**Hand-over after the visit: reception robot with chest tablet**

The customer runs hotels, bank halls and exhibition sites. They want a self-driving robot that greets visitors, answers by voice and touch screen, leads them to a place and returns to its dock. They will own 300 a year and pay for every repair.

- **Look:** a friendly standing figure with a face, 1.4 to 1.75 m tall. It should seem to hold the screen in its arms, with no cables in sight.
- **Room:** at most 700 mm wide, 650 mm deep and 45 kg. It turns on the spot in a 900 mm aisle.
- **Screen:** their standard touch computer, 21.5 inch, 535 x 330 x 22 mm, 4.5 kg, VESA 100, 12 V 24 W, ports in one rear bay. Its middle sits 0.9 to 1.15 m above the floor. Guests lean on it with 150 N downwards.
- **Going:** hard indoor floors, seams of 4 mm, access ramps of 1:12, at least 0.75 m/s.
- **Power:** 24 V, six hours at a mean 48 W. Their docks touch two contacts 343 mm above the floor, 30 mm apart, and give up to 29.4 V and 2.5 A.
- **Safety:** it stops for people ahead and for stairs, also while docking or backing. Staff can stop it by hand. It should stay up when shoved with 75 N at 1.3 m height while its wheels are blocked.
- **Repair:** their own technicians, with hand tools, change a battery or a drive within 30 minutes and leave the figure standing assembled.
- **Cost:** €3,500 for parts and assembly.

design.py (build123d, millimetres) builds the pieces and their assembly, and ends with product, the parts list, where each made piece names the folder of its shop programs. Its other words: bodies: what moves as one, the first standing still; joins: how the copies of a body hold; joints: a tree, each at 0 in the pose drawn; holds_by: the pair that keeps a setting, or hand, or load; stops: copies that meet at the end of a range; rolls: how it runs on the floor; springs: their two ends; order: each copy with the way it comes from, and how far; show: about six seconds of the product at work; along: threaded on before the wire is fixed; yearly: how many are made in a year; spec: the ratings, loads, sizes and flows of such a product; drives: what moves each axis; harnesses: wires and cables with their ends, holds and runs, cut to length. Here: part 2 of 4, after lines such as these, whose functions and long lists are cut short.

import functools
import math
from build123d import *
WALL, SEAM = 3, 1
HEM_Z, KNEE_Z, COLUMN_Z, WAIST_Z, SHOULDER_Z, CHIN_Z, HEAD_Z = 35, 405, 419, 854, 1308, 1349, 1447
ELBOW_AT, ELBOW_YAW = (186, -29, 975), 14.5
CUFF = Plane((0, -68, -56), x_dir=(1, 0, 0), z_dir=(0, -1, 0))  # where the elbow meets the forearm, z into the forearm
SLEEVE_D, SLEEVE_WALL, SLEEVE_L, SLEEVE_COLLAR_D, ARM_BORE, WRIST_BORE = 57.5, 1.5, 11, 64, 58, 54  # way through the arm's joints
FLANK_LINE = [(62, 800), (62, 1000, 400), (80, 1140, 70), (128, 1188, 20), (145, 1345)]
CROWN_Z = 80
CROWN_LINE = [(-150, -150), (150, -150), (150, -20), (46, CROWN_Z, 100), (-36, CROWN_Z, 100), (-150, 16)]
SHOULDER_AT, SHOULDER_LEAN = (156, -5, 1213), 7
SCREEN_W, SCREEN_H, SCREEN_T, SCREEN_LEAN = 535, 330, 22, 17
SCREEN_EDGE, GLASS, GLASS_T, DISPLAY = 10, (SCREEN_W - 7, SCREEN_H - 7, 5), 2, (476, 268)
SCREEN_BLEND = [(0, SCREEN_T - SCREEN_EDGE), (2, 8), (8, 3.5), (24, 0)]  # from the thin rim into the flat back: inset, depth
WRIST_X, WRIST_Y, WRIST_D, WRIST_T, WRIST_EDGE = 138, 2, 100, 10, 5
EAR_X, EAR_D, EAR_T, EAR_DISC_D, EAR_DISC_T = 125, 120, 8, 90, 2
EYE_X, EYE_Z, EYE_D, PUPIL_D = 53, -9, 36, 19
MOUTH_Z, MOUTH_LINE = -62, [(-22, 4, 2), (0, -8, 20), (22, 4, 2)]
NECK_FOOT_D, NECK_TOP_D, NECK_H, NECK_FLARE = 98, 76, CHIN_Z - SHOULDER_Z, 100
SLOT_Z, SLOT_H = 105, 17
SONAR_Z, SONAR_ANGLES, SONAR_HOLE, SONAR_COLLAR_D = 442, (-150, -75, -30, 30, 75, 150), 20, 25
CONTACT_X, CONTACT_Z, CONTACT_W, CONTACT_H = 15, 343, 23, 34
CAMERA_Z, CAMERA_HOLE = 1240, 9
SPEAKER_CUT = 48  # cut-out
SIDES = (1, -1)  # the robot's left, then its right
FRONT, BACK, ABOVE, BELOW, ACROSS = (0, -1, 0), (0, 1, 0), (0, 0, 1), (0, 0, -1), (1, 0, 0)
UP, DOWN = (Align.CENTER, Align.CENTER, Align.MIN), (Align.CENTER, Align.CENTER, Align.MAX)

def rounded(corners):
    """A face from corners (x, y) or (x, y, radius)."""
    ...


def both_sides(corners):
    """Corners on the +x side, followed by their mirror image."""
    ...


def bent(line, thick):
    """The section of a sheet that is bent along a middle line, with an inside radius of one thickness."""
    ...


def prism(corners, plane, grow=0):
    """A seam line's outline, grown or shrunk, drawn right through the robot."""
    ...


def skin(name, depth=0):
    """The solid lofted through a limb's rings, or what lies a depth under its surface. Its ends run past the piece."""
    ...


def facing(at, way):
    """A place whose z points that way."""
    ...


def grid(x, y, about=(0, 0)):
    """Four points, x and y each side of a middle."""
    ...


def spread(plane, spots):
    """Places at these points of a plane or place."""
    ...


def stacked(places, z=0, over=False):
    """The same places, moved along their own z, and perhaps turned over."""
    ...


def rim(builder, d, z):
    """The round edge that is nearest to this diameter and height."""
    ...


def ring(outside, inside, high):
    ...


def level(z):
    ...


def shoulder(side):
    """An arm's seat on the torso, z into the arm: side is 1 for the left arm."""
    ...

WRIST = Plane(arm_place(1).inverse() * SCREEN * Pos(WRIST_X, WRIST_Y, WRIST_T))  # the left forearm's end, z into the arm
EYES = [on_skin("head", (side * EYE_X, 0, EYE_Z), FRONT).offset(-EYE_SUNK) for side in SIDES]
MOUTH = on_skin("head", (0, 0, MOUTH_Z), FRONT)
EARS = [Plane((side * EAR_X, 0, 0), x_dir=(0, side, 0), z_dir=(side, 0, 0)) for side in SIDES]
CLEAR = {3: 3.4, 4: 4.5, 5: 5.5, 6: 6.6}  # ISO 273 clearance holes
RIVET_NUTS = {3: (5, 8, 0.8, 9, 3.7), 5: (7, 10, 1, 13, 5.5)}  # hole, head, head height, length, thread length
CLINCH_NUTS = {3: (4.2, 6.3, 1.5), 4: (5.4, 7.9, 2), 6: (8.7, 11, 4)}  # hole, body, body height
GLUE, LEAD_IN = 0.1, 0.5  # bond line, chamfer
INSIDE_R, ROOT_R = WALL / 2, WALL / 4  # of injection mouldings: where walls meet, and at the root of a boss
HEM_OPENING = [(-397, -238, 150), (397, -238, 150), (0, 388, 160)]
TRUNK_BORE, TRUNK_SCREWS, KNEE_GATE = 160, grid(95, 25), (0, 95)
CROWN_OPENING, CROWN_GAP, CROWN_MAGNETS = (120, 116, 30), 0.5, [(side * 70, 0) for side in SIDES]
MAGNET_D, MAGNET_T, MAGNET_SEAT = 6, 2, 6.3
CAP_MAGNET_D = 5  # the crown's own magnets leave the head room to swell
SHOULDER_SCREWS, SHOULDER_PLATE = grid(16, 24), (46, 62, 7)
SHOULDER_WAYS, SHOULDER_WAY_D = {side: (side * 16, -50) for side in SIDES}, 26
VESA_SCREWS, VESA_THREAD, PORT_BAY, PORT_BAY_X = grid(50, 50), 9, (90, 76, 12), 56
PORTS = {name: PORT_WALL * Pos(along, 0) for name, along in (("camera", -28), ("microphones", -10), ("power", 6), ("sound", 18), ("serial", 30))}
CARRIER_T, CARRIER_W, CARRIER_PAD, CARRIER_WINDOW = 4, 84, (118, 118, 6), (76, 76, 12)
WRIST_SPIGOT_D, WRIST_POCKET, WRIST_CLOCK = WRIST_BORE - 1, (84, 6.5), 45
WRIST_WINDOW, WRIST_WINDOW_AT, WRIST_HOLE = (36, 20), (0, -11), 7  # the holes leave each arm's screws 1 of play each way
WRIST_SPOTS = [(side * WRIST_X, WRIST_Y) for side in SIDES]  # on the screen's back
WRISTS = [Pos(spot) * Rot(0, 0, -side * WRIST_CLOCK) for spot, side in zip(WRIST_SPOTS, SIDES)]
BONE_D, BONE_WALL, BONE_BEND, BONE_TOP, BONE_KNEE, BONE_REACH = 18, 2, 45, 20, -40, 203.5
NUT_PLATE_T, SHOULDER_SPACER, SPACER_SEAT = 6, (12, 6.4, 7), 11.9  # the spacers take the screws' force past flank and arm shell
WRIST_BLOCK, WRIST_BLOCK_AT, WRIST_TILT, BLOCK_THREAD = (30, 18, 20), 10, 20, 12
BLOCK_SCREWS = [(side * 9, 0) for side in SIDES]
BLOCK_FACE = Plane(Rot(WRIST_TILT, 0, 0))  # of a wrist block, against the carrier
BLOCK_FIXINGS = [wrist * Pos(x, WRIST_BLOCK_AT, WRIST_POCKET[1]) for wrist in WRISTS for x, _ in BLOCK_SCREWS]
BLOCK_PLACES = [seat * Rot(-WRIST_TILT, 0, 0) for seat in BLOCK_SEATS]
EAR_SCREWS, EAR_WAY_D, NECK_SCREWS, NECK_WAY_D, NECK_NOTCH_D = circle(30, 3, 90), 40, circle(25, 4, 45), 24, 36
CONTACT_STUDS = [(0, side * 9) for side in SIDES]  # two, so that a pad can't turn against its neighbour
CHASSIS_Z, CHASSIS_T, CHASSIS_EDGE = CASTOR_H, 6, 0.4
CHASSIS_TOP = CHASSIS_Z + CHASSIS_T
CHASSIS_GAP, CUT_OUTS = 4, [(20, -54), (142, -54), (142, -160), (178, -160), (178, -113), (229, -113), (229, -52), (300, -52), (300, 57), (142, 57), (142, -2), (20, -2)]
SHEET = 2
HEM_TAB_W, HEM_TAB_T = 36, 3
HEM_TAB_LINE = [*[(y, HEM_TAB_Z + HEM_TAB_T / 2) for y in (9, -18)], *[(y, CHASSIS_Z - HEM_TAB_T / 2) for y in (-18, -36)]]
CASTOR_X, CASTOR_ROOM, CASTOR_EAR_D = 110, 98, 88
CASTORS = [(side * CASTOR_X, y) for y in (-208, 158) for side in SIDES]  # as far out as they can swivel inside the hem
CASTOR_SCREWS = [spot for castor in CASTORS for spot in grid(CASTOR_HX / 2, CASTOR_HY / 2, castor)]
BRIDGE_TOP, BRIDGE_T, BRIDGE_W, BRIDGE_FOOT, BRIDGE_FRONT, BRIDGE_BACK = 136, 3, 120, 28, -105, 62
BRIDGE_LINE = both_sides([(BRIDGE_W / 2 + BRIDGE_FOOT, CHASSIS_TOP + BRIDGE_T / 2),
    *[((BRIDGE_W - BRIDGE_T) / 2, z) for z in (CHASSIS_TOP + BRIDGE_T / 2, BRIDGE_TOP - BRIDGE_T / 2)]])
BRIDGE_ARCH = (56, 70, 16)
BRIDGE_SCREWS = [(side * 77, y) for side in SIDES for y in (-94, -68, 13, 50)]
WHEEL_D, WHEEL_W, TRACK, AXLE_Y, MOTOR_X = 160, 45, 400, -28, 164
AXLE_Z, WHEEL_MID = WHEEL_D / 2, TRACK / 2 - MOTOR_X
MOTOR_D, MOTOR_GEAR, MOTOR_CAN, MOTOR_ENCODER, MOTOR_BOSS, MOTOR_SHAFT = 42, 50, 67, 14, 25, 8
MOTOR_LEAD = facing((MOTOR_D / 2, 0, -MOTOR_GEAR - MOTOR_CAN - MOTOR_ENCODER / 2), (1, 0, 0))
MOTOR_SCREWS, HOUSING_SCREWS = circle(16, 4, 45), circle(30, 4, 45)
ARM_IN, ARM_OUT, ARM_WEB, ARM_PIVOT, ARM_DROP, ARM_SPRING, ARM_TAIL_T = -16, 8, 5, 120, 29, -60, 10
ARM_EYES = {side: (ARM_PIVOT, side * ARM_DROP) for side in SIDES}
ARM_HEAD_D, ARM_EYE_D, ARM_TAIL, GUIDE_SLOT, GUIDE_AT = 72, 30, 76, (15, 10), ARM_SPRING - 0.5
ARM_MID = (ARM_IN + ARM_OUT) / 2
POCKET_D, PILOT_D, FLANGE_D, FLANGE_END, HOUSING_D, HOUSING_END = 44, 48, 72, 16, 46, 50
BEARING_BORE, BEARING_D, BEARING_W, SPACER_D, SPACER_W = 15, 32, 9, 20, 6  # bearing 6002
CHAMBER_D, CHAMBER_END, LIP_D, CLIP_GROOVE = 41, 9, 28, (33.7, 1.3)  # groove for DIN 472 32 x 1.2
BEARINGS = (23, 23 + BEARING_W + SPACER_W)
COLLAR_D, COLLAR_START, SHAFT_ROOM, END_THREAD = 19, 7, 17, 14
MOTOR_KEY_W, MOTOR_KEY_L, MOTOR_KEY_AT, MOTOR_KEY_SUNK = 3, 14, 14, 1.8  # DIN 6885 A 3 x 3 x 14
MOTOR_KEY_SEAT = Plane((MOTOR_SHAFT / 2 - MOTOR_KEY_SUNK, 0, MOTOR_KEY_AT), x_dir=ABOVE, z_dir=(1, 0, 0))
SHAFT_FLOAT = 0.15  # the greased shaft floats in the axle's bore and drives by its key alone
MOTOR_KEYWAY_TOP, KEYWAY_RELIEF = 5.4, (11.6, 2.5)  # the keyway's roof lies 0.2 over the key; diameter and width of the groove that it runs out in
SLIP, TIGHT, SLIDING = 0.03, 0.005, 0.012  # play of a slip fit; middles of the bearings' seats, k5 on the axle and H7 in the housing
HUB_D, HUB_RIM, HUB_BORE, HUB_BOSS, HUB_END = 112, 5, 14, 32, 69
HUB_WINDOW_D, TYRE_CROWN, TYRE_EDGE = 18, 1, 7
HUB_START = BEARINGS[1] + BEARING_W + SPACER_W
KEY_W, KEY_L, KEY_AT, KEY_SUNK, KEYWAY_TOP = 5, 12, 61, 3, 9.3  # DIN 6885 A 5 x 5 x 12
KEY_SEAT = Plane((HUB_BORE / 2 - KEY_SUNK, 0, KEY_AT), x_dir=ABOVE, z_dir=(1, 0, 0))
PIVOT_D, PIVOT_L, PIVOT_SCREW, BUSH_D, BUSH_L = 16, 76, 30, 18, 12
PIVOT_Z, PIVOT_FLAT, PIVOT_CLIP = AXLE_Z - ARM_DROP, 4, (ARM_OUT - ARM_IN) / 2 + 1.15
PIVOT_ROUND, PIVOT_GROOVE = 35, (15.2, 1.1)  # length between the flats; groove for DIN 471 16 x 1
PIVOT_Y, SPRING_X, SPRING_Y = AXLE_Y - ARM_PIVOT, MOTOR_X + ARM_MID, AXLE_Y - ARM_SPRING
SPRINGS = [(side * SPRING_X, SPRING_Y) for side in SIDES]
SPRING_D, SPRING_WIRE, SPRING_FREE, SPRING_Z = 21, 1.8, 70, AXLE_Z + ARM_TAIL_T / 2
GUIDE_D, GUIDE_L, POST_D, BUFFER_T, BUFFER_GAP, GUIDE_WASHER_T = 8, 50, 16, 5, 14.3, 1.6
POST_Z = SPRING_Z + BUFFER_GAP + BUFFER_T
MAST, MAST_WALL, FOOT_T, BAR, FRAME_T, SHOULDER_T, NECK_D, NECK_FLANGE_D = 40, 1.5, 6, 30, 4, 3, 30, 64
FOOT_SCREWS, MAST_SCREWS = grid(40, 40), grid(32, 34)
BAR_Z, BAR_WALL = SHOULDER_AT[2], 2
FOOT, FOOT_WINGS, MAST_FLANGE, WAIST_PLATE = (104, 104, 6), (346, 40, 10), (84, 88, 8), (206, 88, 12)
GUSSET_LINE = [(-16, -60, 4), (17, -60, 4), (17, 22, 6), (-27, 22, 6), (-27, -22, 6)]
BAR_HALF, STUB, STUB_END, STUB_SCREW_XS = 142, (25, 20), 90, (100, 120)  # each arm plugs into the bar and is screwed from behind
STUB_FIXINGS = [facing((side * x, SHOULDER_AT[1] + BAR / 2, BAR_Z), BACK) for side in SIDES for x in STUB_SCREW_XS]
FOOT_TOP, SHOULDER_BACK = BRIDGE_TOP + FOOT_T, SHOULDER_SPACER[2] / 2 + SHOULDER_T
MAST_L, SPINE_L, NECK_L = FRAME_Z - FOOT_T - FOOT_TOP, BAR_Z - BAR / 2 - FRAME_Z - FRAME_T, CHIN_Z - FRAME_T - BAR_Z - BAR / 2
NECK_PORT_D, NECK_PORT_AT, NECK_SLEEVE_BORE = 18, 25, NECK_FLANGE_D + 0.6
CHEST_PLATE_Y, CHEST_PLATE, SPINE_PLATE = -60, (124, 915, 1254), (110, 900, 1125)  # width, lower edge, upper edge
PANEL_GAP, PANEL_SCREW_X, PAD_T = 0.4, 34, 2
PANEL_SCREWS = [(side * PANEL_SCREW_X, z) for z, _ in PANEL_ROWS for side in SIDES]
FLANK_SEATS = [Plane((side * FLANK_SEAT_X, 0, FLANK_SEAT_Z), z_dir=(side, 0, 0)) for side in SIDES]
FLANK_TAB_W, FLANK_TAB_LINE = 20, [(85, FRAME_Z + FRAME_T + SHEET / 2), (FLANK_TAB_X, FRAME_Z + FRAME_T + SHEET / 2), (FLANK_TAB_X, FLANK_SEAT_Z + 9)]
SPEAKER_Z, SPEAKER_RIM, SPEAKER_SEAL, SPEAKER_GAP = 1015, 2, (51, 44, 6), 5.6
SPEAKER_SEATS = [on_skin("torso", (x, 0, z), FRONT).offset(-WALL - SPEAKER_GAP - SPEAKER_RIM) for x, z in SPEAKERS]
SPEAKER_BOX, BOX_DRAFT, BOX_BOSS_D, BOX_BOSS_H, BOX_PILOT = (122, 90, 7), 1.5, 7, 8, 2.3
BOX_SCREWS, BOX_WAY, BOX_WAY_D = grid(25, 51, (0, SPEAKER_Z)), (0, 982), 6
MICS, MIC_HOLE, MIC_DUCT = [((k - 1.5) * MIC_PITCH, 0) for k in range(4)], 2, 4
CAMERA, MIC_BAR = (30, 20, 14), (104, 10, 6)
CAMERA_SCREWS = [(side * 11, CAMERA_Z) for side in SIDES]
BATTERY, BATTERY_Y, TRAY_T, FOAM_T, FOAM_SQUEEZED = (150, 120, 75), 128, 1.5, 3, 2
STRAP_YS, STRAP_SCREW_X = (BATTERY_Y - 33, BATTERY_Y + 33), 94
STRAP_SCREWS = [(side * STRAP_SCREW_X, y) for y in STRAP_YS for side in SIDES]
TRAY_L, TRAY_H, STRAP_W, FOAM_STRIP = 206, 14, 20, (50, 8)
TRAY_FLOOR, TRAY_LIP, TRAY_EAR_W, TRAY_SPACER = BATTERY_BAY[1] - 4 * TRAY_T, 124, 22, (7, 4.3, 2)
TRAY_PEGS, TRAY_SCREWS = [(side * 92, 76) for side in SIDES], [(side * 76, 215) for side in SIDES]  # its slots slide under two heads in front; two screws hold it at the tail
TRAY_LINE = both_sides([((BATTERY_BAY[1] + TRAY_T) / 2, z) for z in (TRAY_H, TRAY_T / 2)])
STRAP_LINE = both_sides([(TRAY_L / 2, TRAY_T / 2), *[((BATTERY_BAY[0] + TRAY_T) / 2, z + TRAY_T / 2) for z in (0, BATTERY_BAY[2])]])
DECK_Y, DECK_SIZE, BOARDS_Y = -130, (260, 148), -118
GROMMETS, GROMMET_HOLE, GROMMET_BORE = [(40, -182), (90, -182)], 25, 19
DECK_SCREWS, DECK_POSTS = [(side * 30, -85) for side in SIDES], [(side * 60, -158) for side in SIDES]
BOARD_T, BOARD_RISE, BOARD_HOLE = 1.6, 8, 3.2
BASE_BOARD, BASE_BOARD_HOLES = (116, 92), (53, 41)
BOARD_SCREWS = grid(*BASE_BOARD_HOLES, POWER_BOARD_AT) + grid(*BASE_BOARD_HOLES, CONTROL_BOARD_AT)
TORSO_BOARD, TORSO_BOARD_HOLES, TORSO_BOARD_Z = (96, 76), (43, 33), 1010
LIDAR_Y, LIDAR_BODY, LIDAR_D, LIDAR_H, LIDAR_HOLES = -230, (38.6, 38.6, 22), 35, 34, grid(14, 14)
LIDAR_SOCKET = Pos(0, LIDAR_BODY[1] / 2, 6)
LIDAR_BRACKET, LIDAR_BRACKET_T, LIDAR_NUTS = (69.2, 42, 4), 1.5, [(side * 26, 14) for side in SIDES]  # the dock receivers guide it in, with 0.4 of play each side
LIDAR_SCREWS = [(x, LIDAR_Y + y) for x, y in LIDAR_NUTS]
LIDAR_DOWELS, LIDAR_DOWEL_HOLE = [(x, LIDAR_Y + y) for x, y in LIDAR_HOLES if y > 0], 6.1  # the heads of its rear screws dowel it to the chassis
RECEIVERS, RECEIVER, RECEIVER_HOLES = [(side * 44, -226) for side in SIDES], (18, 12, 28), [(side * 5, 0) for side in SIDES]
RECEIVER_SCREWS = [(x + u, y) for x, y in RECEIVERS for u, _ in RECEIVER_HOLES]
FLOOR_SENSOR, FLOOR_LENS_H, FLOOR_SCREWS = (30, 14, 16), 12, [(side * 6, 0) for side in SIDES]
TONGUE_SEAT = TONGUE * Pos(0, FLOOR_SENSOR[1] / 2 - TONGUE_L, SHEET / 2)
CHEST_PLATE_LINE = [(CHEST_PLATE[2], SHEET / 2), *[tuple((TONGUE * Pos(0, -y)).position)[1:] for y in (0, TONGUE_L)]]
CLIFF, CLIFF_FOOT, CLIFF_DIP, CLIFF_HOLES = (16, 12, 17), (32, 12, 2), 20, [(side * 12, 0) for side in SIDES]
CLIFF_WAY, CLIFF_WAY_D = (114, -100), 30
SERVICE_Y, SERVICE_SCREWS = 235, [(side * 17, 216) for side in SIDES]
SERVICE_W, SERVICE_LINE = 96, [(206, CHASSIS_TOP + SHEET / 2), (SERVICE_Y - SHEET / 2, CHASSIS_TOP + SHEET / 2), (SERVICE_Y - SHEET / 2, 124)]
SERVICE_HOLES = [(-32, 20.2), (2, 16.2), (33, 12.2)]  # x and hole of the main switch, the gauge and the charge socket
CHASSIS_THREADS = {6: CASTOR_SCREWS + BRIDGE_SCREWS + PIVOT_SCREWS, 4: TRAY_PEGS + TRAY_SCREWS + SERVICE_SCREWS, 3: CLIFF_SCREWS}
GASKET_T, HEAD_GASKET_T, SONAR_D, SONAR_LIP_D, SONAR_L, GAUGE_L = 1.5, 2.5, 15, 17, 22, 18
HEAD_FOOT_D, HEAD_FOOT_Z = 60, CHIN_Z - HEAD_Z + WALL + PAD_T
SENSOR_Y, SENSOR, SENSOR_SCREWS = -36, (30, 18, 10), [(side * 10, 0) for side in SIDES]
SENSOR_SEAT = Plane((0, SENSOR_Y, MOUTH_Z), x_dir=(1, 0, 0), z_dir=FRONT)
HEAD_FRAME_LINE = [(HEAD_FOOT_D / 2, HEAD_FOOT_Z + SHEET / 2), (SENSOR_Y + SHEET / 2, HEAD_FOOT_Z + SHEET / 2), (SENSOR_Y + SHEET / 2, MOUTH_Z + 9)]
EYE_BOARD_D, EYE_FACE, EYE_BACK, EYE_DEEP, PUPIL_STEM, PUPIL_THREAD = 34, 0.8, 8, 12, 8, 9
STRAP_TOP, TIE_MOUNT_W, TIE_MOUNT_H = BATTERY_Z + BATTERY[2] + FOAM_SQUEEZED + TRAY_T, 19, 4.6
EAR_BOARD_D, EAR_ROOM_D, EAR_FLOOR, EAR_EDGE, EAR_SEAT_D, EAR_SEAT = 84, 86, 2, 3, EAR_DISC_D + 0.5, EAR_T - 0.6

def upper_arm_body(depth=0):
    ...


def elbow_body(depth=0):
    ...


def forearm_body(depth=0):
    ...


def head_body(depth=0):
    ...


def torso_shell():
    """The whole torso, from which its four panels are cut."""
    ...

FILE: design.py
@functools.cache
def make_left_flank():
    with BuildPart() as panel:
        add(torso_shell())
        split(bisect_by=Plane.YZ.offset(FLANK_LINE[0][0] - 5))
        add(prism(both_sides(FLANK_LINE), Plane.XZ, PANEL_GAP), mode=Mode.SUBTRACT)
        with BuildSketch(shoulder(1)):  # room for the shoulder's spacers, and the cable way
            with Locations(*SHOULDER_SCREWS):
                Circle(SHOULDER_SPACER[0] / 2 + 0.5)
            with Locations(SHOULDER_WAYS[1]):
                Circle(SHOULDER_WAY_D / 2)
        extrude(amount=2 * WALL, both=True, mode=Mode.SUBTRACT)
    return panel.part


def make_right_flank():
    return mirror(make_left_flank(), Plane.YZ)


@functools.cache
def make_left_upper_arm():
    with BuildPart() as arm:
        add(upper_arm_body())
        add(upper_arm_body(WALL), mode=Mode.SUBTRACT)
        with BuildSketch(shoulder(1)):
            with Locations(*SHOULDER_SCREWS):
                Circle(SPACER_SEAT / 2)
            with Locations(SHOULDER_WAYS[1]):
                Circle(SHOULDER_WAY_D / 2)
        extrude(amount=2 * WALL, both=True, mode=Mode.SUBTRACT)
        with Locations(Pos(ELBOW_AT) * Pos(0, 0, SEAM)):
            Cylinder(ARM_BORE / 2, 3 * WALL, mode=Mode.SUBTRACT)
    return arm.part


def make_right_upper_arm():
    return mirror(make_left_upper_arm(), Plane.YZ)


def make_elbow():
    with BuildPart() as elbow:
        add(elbow_body())
        add(elbow_body(WALL), mode=Mode.SUBTRACT)
        with Locations(Plane.XY, CUFF):
            Cylinder(ARM_BORE / 2, 3 * WALL, mode=Mode.SUBTRACT)
    return elbow.part


@functools.cache
def make_left_forearm():
    with BuildPart() as arm:
        add(forearm_body())
        add(forearm_body(WALL), mode=Mode.SUBTRACT)
        for face, d in ((CUFF.offset(SEAM), ARM_BORE), (WRIST, WRIST_BORE)):
            with Locations(face):
                Cylinder(d / 2, 3 * WALL, mode=Mode.SUBTRACT)
    return arm.part


def make_right_forearm():
    return mirror(make_left_forearm(), Plane.YZ)


def make_head_shell():
    with BuildPart() as head:
        add(head_body())
        add(head_body(WALL), mode=Mode.SUBTRACT)
        with BuildSketch(level(45)):  # hand hole under the crown
            RectangleRounded(*CROWN_OPENING)
            with Locations(*CROWN_MAGNETS):
                Circle(MAGNET_SEAT / 2)
        extrude(amount=50, mode=Mode.SUBTRACT)
        with BuildSketch(*EYES):
            Circle(EYE_D / 2)
        with BuildSketch(MOUTH):
            add(rounded(MOUTH_LINE))
        with BuildSketch(*EARS):
            Circle(EAR_WAY_D / 2)
            with Locations(*EAR_SCREWS):
                Circle(RIVET_NUTS[3][0] / 2)
        with BuildSketch(level(CHIN_Z - HEAD_Z)):
            Circle(NECK_WAY_D / 2)
            with Locations(*NECK_SCREWS):
                Circle(CLEAR[5] / 2)
        extrude(amount=2 * WALL, both=True, mode=Mode.SUBTRACT)
    return head.part


def make_crown_cover():
    with BuildPart() as cover:
        add(skin("head"))
        add(prism(CROWN_LINE, Plane.YZ, CROWN_GAP), mode=Mode.SUBTRACT)
        add(skin("head", WALL), mode=Mode.SUBTRACT)
    return cover.part


def make_crown_boss():
    """Bonded under the crown, it holds a magnet that drops into the head shell"""
    with BuildPart() as boss:
        with Locations((*CROWN_MAGNETS[0], CROWN_Z + CROWN_GAP)):
            Cylinder(6, 12, align=UP)
            Cylinder(CAP_MAGNET_D / 2 + 0.15, 2 * MAGNET_T - WALL - CROWN_GAP + GLUE, align=UP, mode=Mode.SUBTRACT)
        add(skin("head", WALL + GLUE), mode=Mode.INTERSECT)
    return boss.part


# ================================================================ chassis
def make_chassis_plate():
    with BuildPart() as plate:
        with BuildSketch() as outline:
            add(rounded(HEM_OPENING))
            offset(amount=-CHASSIS_GAP)
            with Locations(*CASTORS):
                Circle(CASTOR_EAR_D / 2)
            for side in SIDES:  # room for motor, swing arm and wheel
                add(rounded([(side * x, y) for x, y in CUT_OUTS]), mode=Mode.SUBTRACT)
            fillet(outline.vertices(), CHASSIS_T / 2)
            for d, spots in (*CHASSIS_THREADS.items(), (CLEAR[4], DECK_POSTS), (CLEAR[3], LIDAR_SCREWS + RECEIVER_SCREWS), (LIDAR_DOWEL_HOLE, LIDAR_DOWELS),
                             (CLIFF_WAY_D, [CLIFF_WAY])):
                with Locations(*spots):
                    Circle(d / 2, mode=Mode.SUBTRACT)
        extrude(amount=CHASSIS_T)
        # The outline, which a hand meets under the hem, and the cliff loom's way are broken on both faces
        chamfer([edge for face in plate.faces().filter_by(Plane.XY) for wire in face.wires().sort_by(SortBy.LENGTH)[-2:] for edge in wire.edges()], CHASSIS_EDGE)
    return plate.part


def make_hem_tab():
    with BuildPart() as tab:
        with BuildSketch(Plane.YZ):
            add(bent(HEM_TAB_LINE, HEM_TAB_T))
        extrude(amount=HEM_TAB_W / 2, both=True)
        Hole(CLEAR[6] / 2, HEM_Z)
    return tab.part


def make_bridge():
    with BuildPart() as bridge:
        with BuildSketch(Plane.XZ.offset(-BRIDGE_BACK)):
            add(bent(BRIDGE_LINE, BRIDGE_T))
        extrude(amount=BRIDGE_BACK - BRIDGE_FRONT)
        with BuildSketch(Plane.YZ):  # arches over the motors
            with Locations((AXLE_Y, AXLE_Z)):
                RectangleRounded(*BRIDGE_ARCH)
        with BuildSketch(level(AXLE_Z)):
            for d, spots in ((CLEAR[6], BRIDGE_SCREWS), (CLINCH_NUTS[6][0], FOOT_SCREWS), (CLINCH_NUTS[4][0], DECK_SCREWS)):
                with Locations(*spots):
                    Circle(d / 2)
        extrude(amount=BRIDGE_W, both=True, mode=Mode.SUBTRACT)
    return bridge.part


def make_battery_tray():
    with BuildPart() as tray:
        with BuildSketch(Plane.YZ):
            with Locations((BATTERY_Y, 0)):
                add(bent(TRAY_LINE, TRAY_T))
        extrude(amount=TRAY_LIP / 2, both=True)
        with BuildSketch():
            with Locations((0, BATTERY_Y)):
                RectangleRounded(TRAY_L, TRAY_FLOOR, 3)
            for x, y in TRAY_SCREWS:
                with Locations((x, y - TRAY_EAR_W)):
                    SlotCenterToCenter(2 * TRAY_EAR_W - 6, TRAY_EAR_W, rotation=90)
            with Locations(*[(x, y - 9) for x, y in TRAY_PEGS]):
                SlotCenterToCenter(20, TRAY_SPACER[0] + 1, rotation=90, mode=Mode.SUBTRACT)
            for d, spots in ((4, STRAP_SCREWS), (CLEAR[5], TRAY_SCREWS), (7, CASTOR_SCREWS)):  # the last clear the castor screws' tips
                with Locations(*spots):
                    Circle(d / 2, mode=Mode.SUBTRACT)
        extrude(amount=TRAY_T)
    return tray.part


def make_battery_strap():
    with BuildPart() as strap:
        with BuildSketch(Plane.XZ):
            add(bent(STRAP_LINE, TRAY_T))
        extrude(amount=STRAP_W / 2, both=True)
        with GridLocations(2 * STRAP_SCREW_X, 0, 2, 1):
            Hole(CLEAR[5] / 2)
    return strap.part


def make_battery_pad():
    with BuildPart() as pad:
        Box(BATTERY[0] - 10, STRAP_W, FOAM_T, align=UP)
    return pad.part


def make_battery_strip():
    with BuildPart() as strip:
        Box(*FOAM_STRIP, FOAM_T, align=UP)
    return strip.part


def make_deck():
    with BuildPart() as deck:
        with BuildSketch():
            with Locations((0, DECK_Y)):
                RectangleRounded(*DECK_SIZE, 8)
            for d, spots in ((CLEAR[4], DECK_SCREWS + DECK_POSTS), (CLINCH_NUTS[3][0], BOARD_SCREWS), (GROMMET_HOLE, GROMMETS)):
                with Locations(*spots):
                    Circle(d / 2, mode=Mode.SUBTRACT)
        extrude(amount=SHEET)
    return deck.part


def make_lidar_bracket():
    with BuildPart() as bracket:
        with BuildSketch():
            RectangleRounded(*LIDAR_BRACKET)
            for d, spots in ((CLEAR[3], LIDAR_HOLES), (CLINCH_NUTS[3][0], LIDAR_NUTS)):
                with Locations(*spots):
                    Circle(d / 2, mode=Mode.SUBTRACT)
        extrude(amount=LIDAR_BRACKET_T)
    return bracket.part


def make_service_panel():
    with BuildPart() as panel:
        with BuildSketch(Plane.YZ):
            add(bent(SERVICE_LINE, SHEET))
        extrude(amount=SERVICE_W / 2, both=True)
        with BuildSketch(Plane.XZ.offset(-SERVICE_Y)):
            for x, d in SERVICE_HOLES:
                with Locations((x, SLOT_Z)):
                    Circle(d / 2)
        extrude(amount=SHEET, mode=Mode.SUBTRACT)
        with Locations(*spread(level(CHASSIS_TOP), SERVICE_SCREWS)):
            Hole(CLEAR[4] / 2, SHEET)
    return panel.part


def make_charging_pad():
    with BuildPart() as pad:
        with BuildSketch():
            RectangleRounded(CONTACT_W, CONTACT_H, 2)
            with Locations(*CONTACT_STUDS):  # for flush M4 studs
                Circle(2, mode=Mode.SUBTRACT)
        extrude(amount=SHEET)
    return pad.part


def make_pad_gasket():
    with BuildPart() as gasket:
        with BuildSketch():
            RectangleRounded(CONTACT_W, CONTACT_H, 2)
            with Locations(*CONTACT_STUDS):
                Circle(CLEAR[4] / 2, mode=Mode.SUBTRACT)
        extrude(amount=GASKET_T)
    return gasket.part


def make_sonar_sleeve():
    with BuildPart() as sleeve:
        Cylinder(SONAR_COLLAR_D / 2, GASKET_T, align=UP)
        fillet(rim(sleeve, SONAR_COLLAR_D, GASKET_T), 1.2)
        Cylinder(SONAR_HOLE / 2 + 0.2, WALL + 0.3, align=DOWN)
        with Locations((0, 0, -WALL - 0.3)):  # a barb behind the wall
            Cone(SONAR_HOLE / 2 - 0.6, SONAR_HOLE / 2 + 0.7, 4, align=DOWN)
        with Locations((0, 0, GASKET_T)):
            CounterBoreHole(SONAR_D / 2 - 0.2, SONAR_LIP_D / 2 + 0.1, 1.2)
    return sleeve.part


# ================================================================ drive units
def swing_arm(side):
    eye = Vector(ARM_EYES[side])
    lean = math.degrees(math.acos((ARM_HEAD_D - ARM_EYE_D) / 2 / eye.length))
    flanks = [centre + eye.normalized().rotate(Axis.Z, hand * lean) * d / 2 for hand in SIDES for centre, d in ((eye, ARM_EYE_D), (Vector(), ARM_HEAD_D))[::hand]]
    with BuildPart() as arm:
        with BuildSketch(level(ARM_IN)) as outline:
            Circle(ARM_HEAD_D / 2)
            with Locations(eye):
                Circle(ARM_EYE_D / 2)
            Polygon(*flanks, align=None)
            Rectangle(ARM_TAIL, ARM_TAIL_T, align=(Align.MAX, Align.CENTER))
            fillet(outline.vertices().group_by(Axis.X)[1], 10)
            fillet(outline.vertices().group_by(Axis.X)[0], 2)
        extrude(amount=ARM_OUT - ARM_IN)
        Cylinder(POCKET_D / 2, -ARM_IN, align=DOWN, mode=Mode.SUBTRACT)  # for the gearbox
        with Locations((0, 0, ARM_OUT)):
            CounterBoreHole((MOTOR_BOSS + SLIP) / 2, PILOT_D / 2, ARM_OUT - ARM_WEB)
            with Locations(*MOTOR_SCREWS):
                Hole(CLEAR[4] / 2)
            with Locations(*HOUSING_SCREWS):
                Hole(2.5, END_THREAD)
            with Locations(eye):
                Hole(BUSH_D / 2)
        mouths = arm.edges().filter_by(GeomType.CIRCLE).filter_by(lambda e: e.is_closed and e.radius > 5)
        chamfer(mouths.group_by(Axis.Z)[0] + mouths.group_by(Axis.Z)[-1], LEAD_IN)
        with BuildSketch(Plane.XZ):  # the tail swings past the guide screw
            with Locations((GUIDE_AT, ARM_MID)):
                SlotOverall(*GUIDE_SLOT)
        extrude(amount=ARM_TAIL_T, both=True, mode=Mode.SUBTRACT)
    return arm.part


def make_left_swing_arm():
    return swing_arm(1)


def make_right_swing_arm():
    return swing_arm(-1)


def make_bearing_housing():
    with BuildPart() as housing:
        for d, start, end in ((PILOT_D - SLIP, ARM_WEB + 0.3, ARM_OUT), (FLANGE_D, ARM_OUT, FLANGE_END), (HOUSING_D, FLANGE_END, HOUSING_END)):
            with Locations((0, 0, start)):
                Cylinder(d / 2, end - start, align=UP)
        for d, end in ((CHAMBER_D, CHAMBER_END), (BEARING_D + SLIDING, BEARINGS[1] + BEARING_W + 0.1), (LIP_D, HOUSING_END)):
            Cylinder(d / 2, end, align=UP, mode=Mode.SUBTRACT)
        chamfer([rim(housing, PILOT_D, ARM_WEB), rim(housing, HOUSING_D, HOUSING_END), rim(housing, BEARING_D, CHAMBER_END)], LEAD_IN)
        with Locations((0, 0, BEARINGS[0])):
            Cylinder(CLIP_GROOVE[0] / 2, CLIP_GROOVE[1], align=DOWN, mode=Mode.SUBTRACT)
        with Locations(*HOUSING_SCREWS):
            Hole(CLEAR[5] / 2)
    return housing.part


def make_axle():
    with BuildPart() as axle:
        for d, end in ((COLLAR_D, BEARINGS[0]), (BEARING_BORE + TIGHT, HUB_START - 0.5), (HUB_BORE - SLIP, HUB_END - 0.5)):
            with Locations((0, 0, COLLAR_START)):
                Cylinder(d / 2, end - COLLAR_START, align=UP)
        chamfer([rim(axle, COLLAR_D, COLLAR_START), rim(axle, BEARING_BORE, HUB_START), rim(axle, HUB_BORE, HUB_END)], LEAD_IN)
        with Locations((0, 0, COLLAR_START)):
            Hole((MOTOR_SHAFT + SHAFT_FLOAT) / 2, SHAFT_ROOM)
        with Locations((0, 0, HUB_END - 0.5)):
            Hole(2.5, END_THREAD)
        chamfer(rim(axle, MOTOR_SHAFT, COLLAR_START), LEAD_IN)
        with Locations((0, 0, COLLAR_START + SHAFT_ROOM)):  # a keyway inside the unbroken collar shuts the motor's key in
            Cone((MOTOR_SHAFT + SHAFT_FLOAT) / 2, 0, 0.3 * (MOTOR_SHAFT + SHAFT_FLOAT), align=UP, mode=Mode.SUBTRACT)  # the drill's point
            Cylinder(KEYWAY_RELIEF[0] / 2, KEYWAY_RELIEF[1], align=DOWN, mode=Mode.SUBTRACT)
            Box(MOTOR_KEYWAY_TOP, MOTOR_KEY_W + SLIP, SHAFT_ROOM, align=(Align.MIN, Align.CENTER, Align.MAX), mode=Mode.SUBTRACT)
        with BuildSketch(KEY_SEAT):
            SlotOverall(KEY_L, KEY_W)
        extrude(amount=KEY_W, mode=Mode.SUBTRACT)
    return axle.part


def make_spacer():
    with BuildPart() as spacer:
        Cylinder(SPACER_D / 2, SPACER_W, align=UP)
        Hole((BEARING_BORE + 0.25) / 2)
    return spacer.part


def make_wheel_hub():
    with BuildPart() as hub:
        with Locations((0, 0, WHEEL_MID)):
            Cylinder(HUB_D / 2, WHEEL_W)
            Cylinder(HUB_BOSS / 2, HUB_END - WHEEL_MID, align=UP)
        Cylinder(HUB_D / 2 - HUB_RIM, HUB_START, align=UP, mode=Mode.SUBTRACT)
        Hole(HUB_BORE / 2)
        chamfer([rim(hub, HUB_D, 0), rim(hub, HUB_BOSS, HUB_END), rim(hub, HUB_BORE, HUB_START)], LEAD_IN)
        with Locations(*HOUSING_SCREWS):  # windows onto the housing's screws
            Hole(HUB_WINDOW_D / 2)
        Box(KEYWAY_TOP, KEY_W, HUB_END, align=(Align.MIN, Align.CENTER, Align.MIN), mode=Mode.SUBTRACT)
    return hub.part


def make_tyre():
    inside, edge = (HUB_D + GLUE) / 2, WHEEL_D / 2 - TYRE_CROWN
    with BuildPart() as tyre:
        with BuildSketch(Plane.XZ) as section:
            with BuildLine():
                Polyline((edge, WHEEL_W / 2), (inside, WHEEL_W / 2), (inside, -WHEEL_W / 2), (edge, -WHEEL_W / 2))
                ThreePointArc((edge, -WHEEL_W / 2), (WHEEL_D / 2, 0), (edge, WHEEL_W / 2))
            make_face()
            fillet(section.vertices().group_by(Axis.X)[-1], TYRE_EDGE)
        revolve(axis=Axis.Z)
    return tyre.part


def make_pivot_shaft():
    with BuildPart() as shaft:
        Cylinder((PIVOT_D - 2 * SLIP) / 2, PIVOT_L)
        chamfer(shaft.edges().filter_by(GeomType.CIRCLE), LEAD_IN)
        with BuildSketch(*[level(end * (PIVOT_CLIP + 0.5)) for end in SIDES]):
            Circle(PIVOT_D)
            Circle(PIVOT_GROOVE[0] / 2, mode=Mode.SUBTRACT)
        extrude(amount=PIVOT_GROOVE[1] / 2, both=True, mode=Mode.SUBTRACT)
        with Locations(*[(x, 0, z) for x, z in grid(PIVOT_FLAT + PIVOT_D / 2, (PIVOT_ROUND + PIVOT_L) / 2)]):  # flats for the spacers and the screws' heads
            Box(PIVOT_D, PIVOT_D, PIVOT_L, mode=Mode.SUBTRACT)
        with Locations(*[facing((0, 0, end * PIVOT_SCREW), (1, 0, 0)) for end in SIDES]):
            Hole(CLEAR[6] / 2)
    return shaft.part


def make_spring_post():
    with BuildPart() as post:
        Cylinder(POST_D / 2, BRIDGE_TOP - POST_Z, align=UP)
        chamfer(rim(post, POST_D, 0), LEAD_IN)
        Hole(2.5)
        with Locations((0, 0, 0), (0, 0, BRIDGE_TOP - POST_Z)):
            Hole(3, END_THREAD)
    return post.part


def make_suspension_spring():
    return ring(SPRING_D, SPRING_D - 2 * SPRING_WIRE, BRIDGE_TOP - SPRING_Z)


# ================================================================ mast and upper frame
def make_mast_foot():
    with BuildPart() as foot:
        with BuildSketch():
            RectangleRounded(*FOOT)
            with Locations((0, SPRING_Y)):  # wings that bear on the springs
                RectangleRounded(*FOOT_WINGS)
            with Locations((0, 0), *FOOT_SCREWS, *SPRINGS):  # the middle hole vents the tube
                Circle(CLEAR[6] / 2, mode=Mode.SUBTRACT)
        extrude(amount=FOOT_T)
    return foot.part


def square_tube(side, long):
    with BuildPart() as tube:
        with BuildSketch():
            RectangleRounded(side, side, 2 * MAST_WALL)
            offset(amount=-MAST_WALL, mode=Mode.SUBTRACT)
        extrude(amount=long)
    return tube.part

def make_mast_tube():
    return square_tube(MAST, MAST_L)


def make_mast_flange():
    with BuildPart() as flange:
        with BuildSketch():
            RectangleRounded(*MAST_FLANGE)
            with Locations(*MAST_SCREWS):
                Circle(3, mode=Mode.SUBTRACT)
        extrude(amount=FOOT_T)
    return flange.part


def make_waist_plate():
    with BuildPart() as plate:
        with BuildSketch():
            RectangleRounded(*WAIST_PLATE)
            with Locations((0, 0), *MAST_SCREWS, *TRUNK_SCREWS):  # the middle hole vents the tube
                Circle(CLEAR[6] / 2, mode=Mode.SUBTRACT)
        extrude(amount=FRAME_T)
    return plate.part


def make_spine_tube():
    return square_tube(MAST, SPINE_L)


def make_shoulder_bar():
    with BuildPart() as bar:
        with BuildSketch(Plane.YZ):
            with Locations(SHOULDER_AT[1:]):
                RectangleRounded(BAR, BAR, 2 * BAR_WALL)
            offset(amount=-BAR_WALL, mode=Mode.SUBTRACT)
        extrude(amount=BAR_HALF, both=True)
        with Locations(*STUB_FIXINGS):
            Hole(CLEAR[6] / 2, 2 * BAR_WALL)
    return bar.part


def make_shoulder_stub():
    with BuildPart() as stub:
        with BuildSketch(Plane.YZ.offset(STUB_END)):
            with Locations((0, BAR_Z)):
                Rectangle(*STUB)
        extrude(amount=SHOULDER_AT[0] - STUB_END)
        split(bisect_by=shoulder(1).offset(-SHOULDER_BACK), keep=Keep.BOTTOM)
        with Locations(*[facing((x, 0, BAR_Z), BACK) for x in STUB_SCREW_XS]):
            Hole(3)
    return stub.part


def make_shoulder_gusset():
    """Welded to the spine's side and all round the bar, it takes the screen's moment"""
    with BuildPart() as gusset:
        with BuildSketch():
            add(rounded(GUSSET_LINE))
            with Locations((SHOULDER_AT[1], 0)):
                RectangleRounded(BAR + 0.4, BAR + 0.4, 2 * BAR_WALL, mode=Mode.SUBTRACT)
        extrude(amount=SHOULDER_T)
    return gusset.part


def shoulder_plate(hole, thick):
    with BuildPart() as plate:
        with BuildSketch():
            RectangleRounded(*SHOULDER_PLATE)
            with Locations(*SHOULDER_SCREWS):
                Circle(hole / 2, mode=Mode.SUBTRACT)
        extrude(amount=thick)
    return plate.part


def make_shoulder_plate():
    return shoulder_plate(CLEAR[6], SHOULDER_T)


def make_arm_plate():
    return shoulder_plate(6, NUT_PLATE_T)


def make_neck_tube():
    with BuildPart() as tube:
        Cylinder(NECK_D / 2, NECK_L, align=UP)
        Hole(NECK_D / 2 - SHEET)
        with Locations(facing((0, 0, NECK_PORT_AT), BACK)):  # the head's leads enter here
            Cylinder(NECK_PORT_D / 2, NECK_D, align=UP, mode=Mode.SUBTRACT)
    return tube.part


def make_head_flange():
    with BuildPart() as flange:
        Cylinder(NECK_FLANGE_D / 2, FRAME_T, align=UP)
        Hole(NECK_WAY_D / 2)
        with Locations(*NECK_SCREWS):
            Hole(2)
    return flange.part


def make_flank_tab():
    with BuildPart() as tab:
        with BuildSketch(Plane.XZ):
            add(bent(FLANK_TAB_LINE, SHEET))
        extrude(amount=FLANK_TAB_W / 2, both=True)
        with Locations(FLANK_SEATS[0]):
            Hole(CLINCH_NUTS[4][0] / 2)
    return tab.part


def make_spine_plate():
    wide, low, high = SPINE_PLATE
    with BuildPart() as plate:
        with BuildSketch():
            with Locations((0, (low + high) / 2)):
                RectangleRounded(wide, high - low, 6)
            for d, spots in ((CLEAR[4], PANEL_SCREWS), (CLINCH_NUTS[3][0], grid(*TORSO_BOARD_HOLES, (0, TORSO_BOARD_Z)))):
                with Locations(*spots):
                    Circle(d / 2, mode=Mode.SUBTRACT)
        extrude(amount=SHEET)
    return plate.part


def make_chest_plate():
    wide, low, high = CHEST_PLATE
    with BuildPart() as plate:
        with BuildSketch(Plane.YZ):  # a tongue for the floor sensor
            add(bent(CHEST_PLATE_LINE, SHEET))
        extrude(amount=FLOOR_SENSOR[0] / 2, both=True)
        with BuildSketch():
            with Locations((0, (low + high) / 2)):
                RectangleRounded(wide, high - low, 6)
        extrude(amount=SHEET)
        for d, spots in ((CLEAR[4], PANEL_SCREWS), (BOX_WAY_D, [BOX_WAY]), (CLEAR[3], CAMERA_SCREWS + BOX_SCREWS + spread(TONGUE_SEAT, FLOOR_SCREWS))):
            with Locations(*spots):
                Hole(d / 2, SHEET)
    return plate.part


def speaker_box_body(depth=0):
    with BuildPart() as body:
        with BuildSketch(CHEST_FRONT):
            with Locations((0, SPEAKER_Z)):
                RectangleRounded(*[side - 2 * depth for side in SPEAKER_BOX[:2]], SPEAKER_BOX[2] - depth)
        extrude(amount=SPEAKER_BOX[1], taper=BOX_DRAFT)
        for seat in SPEAKER_SEATS:
            split(bisect_by=seat.offset(-depth), keep=Keep.BOTTOM)
        left, right = [face.edges() for face in body.faces().sort_by(Axis.Y)[:2]]
        fillet([edge for edge in left + right if (edge in left) != (edge in right)], INSIDE_R + WALL - depth)  # the rim of the baffle
    return body.part


def make_speaker_box(drilled=True):
    """Shut by the chest plate, it keeps the cones' backs from the torso and holds both speakers close behind their grilles"""
    with BuildPart() as box:
        add(speaker_box_body())
        with BuildSketch(CHEST_FRONT):  # lugs for its own screws
            with Locations(*BOX_SCREWS):
                Circle(BOX_BOSS_D + 2)
        extrude(amount=WALL)
        fillet(box.edges(Select.NEW).filter_by(Axis.X).group_by(Axis.Y)[0], INSIDE_R)
        with BuildSketch(CHEST_FRONT):
            with Locations(*BOX_SCREWS):
                Circle(BOX_BOSS_D / 2)
        extrude(amount=BOX_BOSS_H, taper=BOX_DRAFT)
        fillet(box.edges(Select.NEW), ROOT_R)
        add(speaker_box_body(WALL), mode=Mode.SUBTRACT)
        with BuildSketch(*[Plane(place.position, z_dir=BACK) for place in stacked(SPEAKER_FIXINGS, -WALL / 2)]):
            Circle(BOX_BOSS_D / 2)
        extrude(amount=BOX_BOSS_H - WALL, taper=BOX_DRAFT)
        fillet(box.edges(Select.NEW), ROOT_R)
        with Locations(*spread(CHEST_FRONT, BOX_SCREWS)):
            Hole(BOX_PILOT / 2)
        if drilled:
            with Locations(*SPEAKER_SEATS):
                Hole(SPEAKER_CUT / 2, WALL + 1)
            with Locations(*SPEAKER_FIXINGS):
                Hole(BOX_PILOT / 2, BOX_BOSS_H)
    return box.part


def make_speaker_gasket():
    return ring(*SPEAKER_SEAL)


def make_microphone_gasket():
    """Sticky on both faces, it holds the array to the chest, away from the speakers' plate, and gives each microphone its own port"""
    with BuildPart() as gasket:
        Box(*MIC_BAR[:2], FOAM_T, align=UP)
        with Locations(*MICS):
            Hole(MIC_DUCT / 2)
    return gasket.part


# ================================================================ fittings of the arms and the head
def bone_line(side):
    """The corners of an arm tube's middle line, from the shoulder to the wrist."""
    off, wrist = SHOULDER_SPACER[2] / 2 + NUT_PLATE_T + BONE_D / 2, Plane(BLOCK_PLACES[side < 0])
    return [*[shoulder(side).from_local_coords((0, y, off)) for y in (BONE_TOP, BONE_KNEE)], *[wrist.offset(z).origin for z in (BONE_REACH, WRIST_BLOCK[2])]]


@functools.cache
def make_left_arm_tube():
    """Welded to its arm plate and wrist block in one jig"""
    corners = bone_line(1)
    with BuildPart() as tube:
        with BuildLine() as middle:
            FilletPolyline(*corners, radius=BONE_BEND)
        with BuildSketch(Plane(corners[0], z_dir=corners[1] - corners[0])):
            Circle(BONE_D / 2)
            Circle(BONE_D / 2 - BONE_WALL, mode=Mode.SUBTRACT)
        sweep(path=middle.wire())
    return tube.part


def make_right_arm_tube():
    return mirror(make_left_arm_tube(), Plane.YZ)


def make_wrist_block():
    with BuildPart() as block:
        Box(*WRIST_BLOCK[:2], 2 * WRIST_BLOCK[2])
        split(bisect_by=BLOCK_FACE)
        with Locations(*spread(BLOCK_FACE, BLOCK_SCREWS)):
            Hole(2.5, BLOCK_THREAD)
    return block.part


def make_arm_sleeve():
    """It centres two shells on each other, with its collar in their seam"""
    with BuildPart() as sleeve:
        Cylinder(SLEEVE_D / 2, SLEEVE_L)
        chamfer(sleeve.edges().filter_by(GeomType.CIRCLE), LEAD_IN)
        Cylinder(SLEEVE_COLLAR_D / 2, SEAM)
        Hole(SLEEVE_D / 2 - SLEEVE_WALL)
    return sleeve.part


def carrier_outline():
    with BuildSketch() as outline:
        RectangleRounded(*CARRIER_PAD)
        with Locations((0, WRIST_Y)):
            Rectangle(2 * WRIST_X, CARRIER_W)
        with Locations(*WRIST_SPOTS):
            Circle(WRIST_D / 2)
        fillet(outline.vertices().filter_by(lambda v: abs(abs(v.Y - WRIST_Y) - CARRIER_W / 2) < 0.01), CARRIER_PAD[2])
    return outline.sketch


def make_screen_carrier():
    with BuildPart() as carrier:
        extrude(carrier_outline(), amount=CARRIER_T)
        with Locations(*WRIST_SPOTS):  # the wrists' rounded flanges
            Cylinder(WRIST_D / 2, WRIST_T, align=UP)
        fillet(carrier.edges().group_by(Axis.Z)[-1], WRIST_EDGE)
        with Locations(*WRIST_SPOTS):  # a spigot centres each forearm, and a pocket takes the screws' heads and the leads
            Cylinder(WRIST_SPIGOT_D / 2, WRIST_T + WALL, align=UP)
            Hole(WRIST_POCKET[0] / 2, WRIST_POCKET[1])
        chamfer(carrier.edges().group_by(Axis.Z)[-1], LEAD_IN)
        with BuildSketch():
            RectangleRounded(*CARRIER_WINDOW)
            with Locations(WRISTS[0] * Pos(WRIST_WINDOW_AT)):
                SlotOverall(*WRIST_WINDOW)
        extrude(amount=WRIST_T + WALL, mode=Mode.SUBTRACT)
        for d, spots in ((CLEAR[4], VESA_SCREWS), (WRIST_HOLE, BLOCK_FIXINGS)):
            with Locations(*spots):
                Hole(d / 2)
    return carrier.part


def make_neck_sleeve():
    with BuildPart() as sleeve:
        with BuildSketch(Plane.XZ):
            with BuildLine():
                flare = RadiusArc((NECK_FOOT_D / 2, 0), (NECK_TOP_D / 2, NECK_H), NECK_FLARE)
                Polyline(flare @ 1, (0, NECK_H), (0, 0), flare @ 0)
            make_face()
        revolve(axis=Axis.Z)
        Hole(NECK_SLEEVE_BORE / 2)
    return sleeve.part


def make_head_gasket():
    with BuildPart() as gasket:
        Cylinder(HEAD_FOOT_D / 2, HEAD_GASKET_T, align=UP)
        Hole(NECK_WAY_D / 2)
        with Locations(*NECK_SCREWS):
            Hole(CLEAR[4] / 2)
    return gasket.part


def make_head_frame():
    with BuildPart() as frame:
        with BuildSketch(Plane.YZ):
            add(bent(HEAD_FRAME_LINE, SHEET))
        extrude(amount=HEAD_FOOT_D, both=True)
        with BuildSketch():
            Circle(HEAD_FOOT_D / 2)
            Rectangle(SENSOR[0], -SENSOR_Y, align=(Align.CENTER, Align.MAX))
            Circle(NECK_WAY_D / 2, mode=Mode.SUBTRACT)
            with Locations(*NECK_SCREWS):
                Circle(CLEAR[4] / 2, mode=Mode.SUBTRACT)
        extrude(amount=HEAD_FOOT_Z, mode=Mode.INTERSECT)
        with Locations(*spread(SENSOR_SEAT, SENSOR_SCREWS)):
            Hole(CLEAR[3] / 2)
    return frame.part


def make_eye_lens():
    with BuildPart() as lens:
        with Locations((0, 0, -EYE_BACK)):
            Cylinder((EYE_D - GLUE) / 2, EYE_BACK - EYE_FACE, align=UP)
        chamfer(rim(lens, EYE_D, 0), LEAD_IN)
        Hole(PUPIL_D / 2)
    return lens.part


def make_pupil():
    with BuildPart() as pupil:
        Cylinder((PUPIL_D - GLUE) / 2, EYE_BACK, align=DOWN)
        Cylinder(PUPIL_STEM / 2, EYE_DEEP, align=DOWN)  # carries the eye's board
        chamfer(rim(pupil, PUPIL_D, 0), EYE_FACE)
        with Locations((0, 0, -EYE_DEEP)):
            Hole(1.5, PUPIL_THREAD)
    return pupil.part


def make_ear_ring():
    with BuildPart() as ear:
        Cylinder(EAR_D / 2, EAR_T, align=UP)
        fillet(rim(ear, EAR_D, EAR_T), EAR_EDGE)
        with Locations((0, 0, EAR_T)):  # room for the light board
            CounterBoreHole(EAR_WAY_D / 2, EAR_ROOM_D / 2, EAR_T - EAR_FLOOR)
            Hole(EAR_SEAT_D / 2, EAR_T - EAR_SEAT)
        with Locations(*EAR_SCREWS):
            Hole(RIVET_NUTS[3][1] / 2 + 0.25)
    return ear.part


def make_ear_disc():
    with BuildPart() as disc:
        Cylinder(EAR_DISC_D / 2, EAR_DISC_T, align=UP)
    return disc.part


def make_mouth_window():
    with BuildPart() as window:
        with BuildSketch():
            add(rounded(MOUTH_LINE))
            offset(amount=-GLUE)
        extrude(amount=SHEET)
    return window.part


# ================================================================ bare boards
def bare_board(size, holes):
    with BuildPart() as board:
        with BuildSketch():
            RectangleRounded(*size, 3)
            with Locations(*grid(*holes)):
                Circle(BOARD_HOLE / 2, mode=Mode.SUBTRACT)
        extrude(amount=BOARD_T)
    return board.part


def make_power_board():
    return bare_board(BASE_BOARD, BASE_BOARD_HOLES)


def make_controller_board():
    return bare_board(BASE_BOARD, BASE_BOARD_HOLES)


def make_torso_board():
    return bare_board(TORSO_BOARD, TORSO_BOARD_HOLES)


def make_eye_board():
    return ring(EYE_BOARD_D, BOARD_HOLE, BOARD_T)


def make_ear_board():
    with BuildPart() as board:
        Cylinder(EAR_BOARD_D / 2, BOARD_T, align=UP)
        with Locations(*EAR_SCREWS):
            Hole(BOARD_HOLE / 2)
    return board.part


# ================================================================ standard parts
def cap_screw(size, long):
    """ISO 4762."""
    head, key = {4: (7, 3), 5: (8.5, 4), 6: (10, 5)}[size]
    with BuildPart() as screw:
        Cylinder(head / 2, size, align=UP)
        Cylinder(size / 2, long, align=DOWN)
        with BuildSketch(level(size)):
            RegularPolygon(key / 2, 6, major_radius=False)
        extrude(amount=-0.55 * size, mode=Mode.SUBTRACT)
    return screw.part


def button_screw(size, long):
    """ISO 7380."""
    head, key = {3: (5.7, 2), 4: (7.6, 2.5), 5: (9.5, 3), 6: (10.5, 4)}[size]
    with BuildPart() as screw:
        Cylinder(head / 2, 0.55 * size, align=UP)
        fillet(screw.edges().sort_by(Axis.Z)[-1], 0.45 * size)
        Cylinder(size / 2, long, align=DOWN)
        with BuildSketch(level(0.55 * size)):
            RegularPolygon(key / 2, 6, major_radius=False)
        extrude(amount=-0.35 * size, mode=Mode.SUBTRACT)
    return screw.part


def collared(screw, d, thick):
    """The same screw with a flange or a captive washer under its head."""
    with BuildPart() as part:
        with Locations((0, 0, thick)):
            add(screw)
        Cylinder(d / 2, thick, align=UP)
    return part.part


def hexagon_screw(size, long):
    """ISO 4017."""
    with BuildPart() as screw:
        with BuildSketch():
            RegularPolygon(0.8 * size, 6, major_radius=False)
        extrude(amount=0.7 * size)
        Cylinder(size / 2, long, align=DOWN)
    return screw.part


def make_tapping_screw():
    with BuildPart() as screw:
        Cylinder(2.8, 2.2, align=UP)
        fillet(screw.edges().sort_by(Axis.Z)[-1], 1.2)
        Cylinder(1.45, 9.5, align=DOWN)
        with Locations(Pos(0, 0, 2.2), Pos(0, 0, 2.2) * Rot(0, 0, 90)):
            Box(3, 0.7, 3, mode=Mode.SUBTRACT)
    return screw.part


def stud(size, long):
    with BuildPart() as part:
        Cylinder(size / 2, long, align=UP)
    return part.part


def nut(size, flats, high):
    with BuildPart() as part:
        with BuildSketch():
            RegularPolygon(flats / 2, 6, major_radius=False)
            Circle(size / 2, mode=Mode.SUBTRACT)
        extrude(amount=high)
    return part.part


def clinch_nut(size):
    shank, body, high = CLINCH_NUTS[size]
    with BuildPart() as part:
        Cylinder(body / 2, high, align=UP)
        Cylinder(shank / 2, 0.9, align=DOWN)
        Hole(size / 2)
    return part.part


def rivet_nut(size):
    body, head, high, long, thread = RIVET_NUTS[size]
    with BuildPart() as part:
        Cylinder(head / 2, high, align=UP)
        Cylinder(body / 2, long - high, align=DOWN)
        with Locations((0, 0, high)):
            CounterBoreHole(size / 2, size / 2 + 0.3, long - thread)
    return part.part


def standoff(long, male=False):
    """A hexagon standoff with M4 ends."""
    with BuildPart() as part:
        with BuildSketch():
            RegularPolygon(3.5, 6, major_radius=False, rotation=30)
        extrude(amount=long)
        with Locations((0, 0, long)):
            Hole(2, 10)
        if male:
            Cylinder(2, 8, align=DOWN)
        else:
            Hole(2, 10)
    return part.part


def circlip(outside, inside, thick, gap):
    with BuildPart() as clip:
        add(ring(outside, inside, thick))
        Box(gap, outside, thick, align=(Align.CENTER, Align.MAX, Align.MIN), mode=Mode.SUBTRACT)
    return clip.part


def parallel_key(wide, long):
    with BuildPart() as key:
        with BuildSketch():
            SlotOverall(long, wide)
        extrude(amount=wide)
    return key.part


def make_pivot_bush():
    with BuildPart() as bush:
        Cylinder(12, 1, align=UP)
        Cylinder(BUSH_D / 2, BUSH_L - 1, align=DOWN)
        Hole(PIVOT_D / 2)
    return bush.part


def make_grommet():
    with BuildPart() as grommet:
        with Locations((0, 0, -1), (0, 0, SHEET + 1)):
            Cylinder(GROMMET_HOLE / 2 + 3, 2)
        fillet(grommet.edges(), 0.8)
        Cylinder(GROMMET_HOLE / 2, SHEET, align=UP)
        Hole(GROMMET_BORE / 2)
    return grommet.part


def make_tie_mount():
    with BuildPart() as base:
        Box(TIE_MOUNT_W, TIE_MOUNT_W, 1.6, align=UP)
        Box(10, 10, TIE_MOUNT_H, align=UP)
        fillet(base.edges().filter_by(Axis.Z), 1.5)
        with Locations(Pos(0, 0, 1.6), Pos(0, 0, 1.6) * Rot(0, 0, 90)):
            Box(4, TIE_MOUNT_W, 1.6, align=UP, mode=Mode.SUBTRACT)
    return base.part


def make_guide_screw():
    with BuildPart() as screw:
        Cylinder(3, 11, align=DOWN)
        Cylinder(GUIDE_D / 2, GUIDE_L, align=UP)
        with Locations((0, 0, GUIDE_L)):
            Cylinder(6.5, 5.5, align=UP)
        with BuildSketch(level(GUIDE_L + 5.5)):
            RegularPolygon(2, 6, major_radius=False)
        extrude(amount=-3.3, mode=Mode.SUBTRACT)
    return screw.part


# ================================================================ bought units
def make_gearbox():
    with BuildPart() as box:
        Cylinder(MOTOR_D / 2, MOTOR_GEAR, align=DOWN)
        chamfer(box.edges().filter_by(GeomType.CIRCLE), 0.4)
        Cylinder(MOTOR_BOSS / 2, 2.5, align=UP)
        Hole(MOTOR_SHAFT / 2 + 0.1, 8)
        with Locations(*MOTOR_SCREWS):
            Hole(2, 8)
    return box.part


def make_motor():
    with BuildPart() as motor:
        with Locations((0, 0, -MOTOR_GEAR)):
            Cylinder(MOTOR_D / 2 - 0.1, MOTOR_CAN, align=DOWN)
            fillet(motor.edges().sort_by(Axis.Z)[0], 1.2)
            Cylinder(18.8, MOTOR_CAN + MOTOR_ENCODER, align=DOWN)  # the encoder's cap
        with Locations(MOTOR_LEAD):
            Cylinder(4, 4, align=DOWN)
    return motor.part


def make_motor_shaft():
    with BuildPart() as shaft:
        with Locations((0, 0, -8)):
            Cylinder(MOTOR_SHAFT / 2, 30, align=UP)
        chamfer(shaft.edges().sort_by(Axis.Z)[-1], 0.4)
        with BuildSketch(MOTOR_KEY_SEAT):
            SlotOverall(MOTOR_KEY_L, MOTOR_KEY_W)
        extrude(amount=MOTOR_KEY_W, mode=Mode.SUBTRACT)
    return shaft.part


def make_battery():
    with BuildPart() as pack:
        Box(*BATTERY, align=UP)
        fillet(pack.edges(), 4)
    return pack.part


def make_lidar():
    with BuildPart() as lidar:
        Box(*LIDAR_BODY, align=UP)
        fillet(lidar.edges().filter_by(Axis.Z), 4)
        Cylinder(LIDAR_D / 2, LIDAR_H, align=UP)  # the window, with the scanner turning behind it
        fillet(lidar.edges().sort_by(Axis.Z)[-1], 3)
        with Locations(*LIDAR_HOLES):
            Hole(1.5, 6)
        with Locations(LIDAR_SOCKET):  # JST GH socket
            Box(6.4, 6.4, 4.4, mode=Mode.SUBTRACT)
    return lidar.part


def make_dock_receiver():
    with BuildPart() as receiver:
        Box(*RECEIVER, align=UP)
        with Locations(facing((0, -RECEIVER[1] / 2, RECEIVER[2] - 3), FRONT)):
            Cylinder(2.5, 1.5, align=UP)
        with Locations(*RECEIVER_HOLES):
            Hole(1.5, 6)
    return receiver.part


def make_cliff_sensor():
    with BuildPart() as sensor:
        Box(*CLIFF_FOOT, align=DOWN)
        with Locations(*CLIFF_HOLES):
            Hole(CLEAR[3] / 2)
        Box(*CLIFF, align=DOWN)
        with Locations(*[Pos(side * 4, -CLIFF[1] / 2, 5 - CLIFF[2]) * Rot(90 + CLIFF_DIP, 0, 0) for side in SIDES]):  # sender and receiver
            Cylinder(3, 4)
    return sensor.part


def make_floor_sensor():
    wide, deep, high = FLOOR_SENSOR
    with BuildPart() as sensor:
        Box(wide, deep, high, align=UP)
        with Locations(*FLOOR_SCREWS):
            Hole(1.5, 6)
        with Locations(facing((0, -deep / 2, FLOOR_LENS_H), FRONT)):  # the window of sender and receiver
            Hole(3, 0.5)
        with Locations((wide / 2, 0, high / 2)):  # JST PH socket
            Box(10, 10, 4.7, mode=Mode.SUBTRACT)
    return sensor.part


def make_sonar():
    with BuildPart() as sonar:
        with Locations((0, 0, -SONAR_L)):
            Cylinder(SONAR_D / 2, SONAR_L + 1, align=UP)
            Box(10, 4.7, 5, align=UP, mode=Mode.SUBTRACT)  # JST PH socket
        chamfer(rim(sonar, SONAR_D, -SONAR_L), LEAD_IN)
        Cylinder(SONAR_LIP_D / 2, 1, align=UP)
    return sonar.part


def make_gauge():
    with BuildPart() as gauge:
        Cylinder(9.5, 2, align=UP)
        chamfer(gauge.edges().sort_by(Axis.Z)[-1], 1)
        Cylinder(8, GAUGE_L, align=DOWN)
    return gauge.part


def make_camera():
    with BuildPart() as camera:
        Box(*CAMERA, align=UP)
        Cylinder(6, 28, align=UP)
        Cylinder(CAMERA_HOLE / 2 - 0.75, 35, align=UP)
        with Locations(*[(x, 0) for x, _ in CAMERA_SCREWS]):
            Hole(1.5, 6)
    return camera.part


def make_microphone_array():
    with BuildPart() as bar:
        Box(*MIC_BAR, align=DOWN)
        with Locations(*MICS):
            Hole(MIC_HOLE / 2, 2)
    return bar.part


def make_presence_sensor():
    with BuildPart() as sensor:
        Box(*SENSOR, align=UP)
        with Locations(*SENSOR_SCREWS):
            Hole(1.5, 6)
        with Locations((0, SENSOR[1] / 2, SENSOR[2] / 2)):  # JST PH socket
            Box(8, 10, 4.7, mode=Mode.SUBTRACT)
    return sensor.part


def make_screen_housing():
    with BuildPart() as housing:
        for inset, depth in SCREEN_BLEND:
            with BuildSketch(level(-depth)):
                RectangleRounded(SCREEN_W - 2 * inset, SCREEN_H - 2 * inset, 8)
        loft()
        extrude(housing.faces().sort_by(Axis.Z)[0], amount=SCREEN_EDGE)
        with BuildSketch(level(-SCREEN_T)):
            RectangleRounded(*GLASS)
        extrude(amount=GLASS_T, mode=Mode.SUBTRACT)
        with Locations(*VESA_SCREWS):
            Hole(2, VESA_THREAD)
        with Locations((PORT_BAY_X + PORT_BAY[0] / 2, 0)):
            Box(*PORT_BAY, align=DOWN, mode=Mode.SUBTRACT)
        with Locations(PORTS["power"]):
            Hole(3, 10)
        with Locations(PORTS["sound"]):
            Hole(1.8, 15)
        with Locations(PORTS["serial"]):
            Box(8, 4.7, 5, align=DOWN, mode=Mode.SUBTRACT)
        with Locations(PORTS["camera"], PORTS["microphones"]):
            Box(12.5, 5.1, 12.5, align=DOWN, mode=Mode.SUBTRACT)
    return housing.part
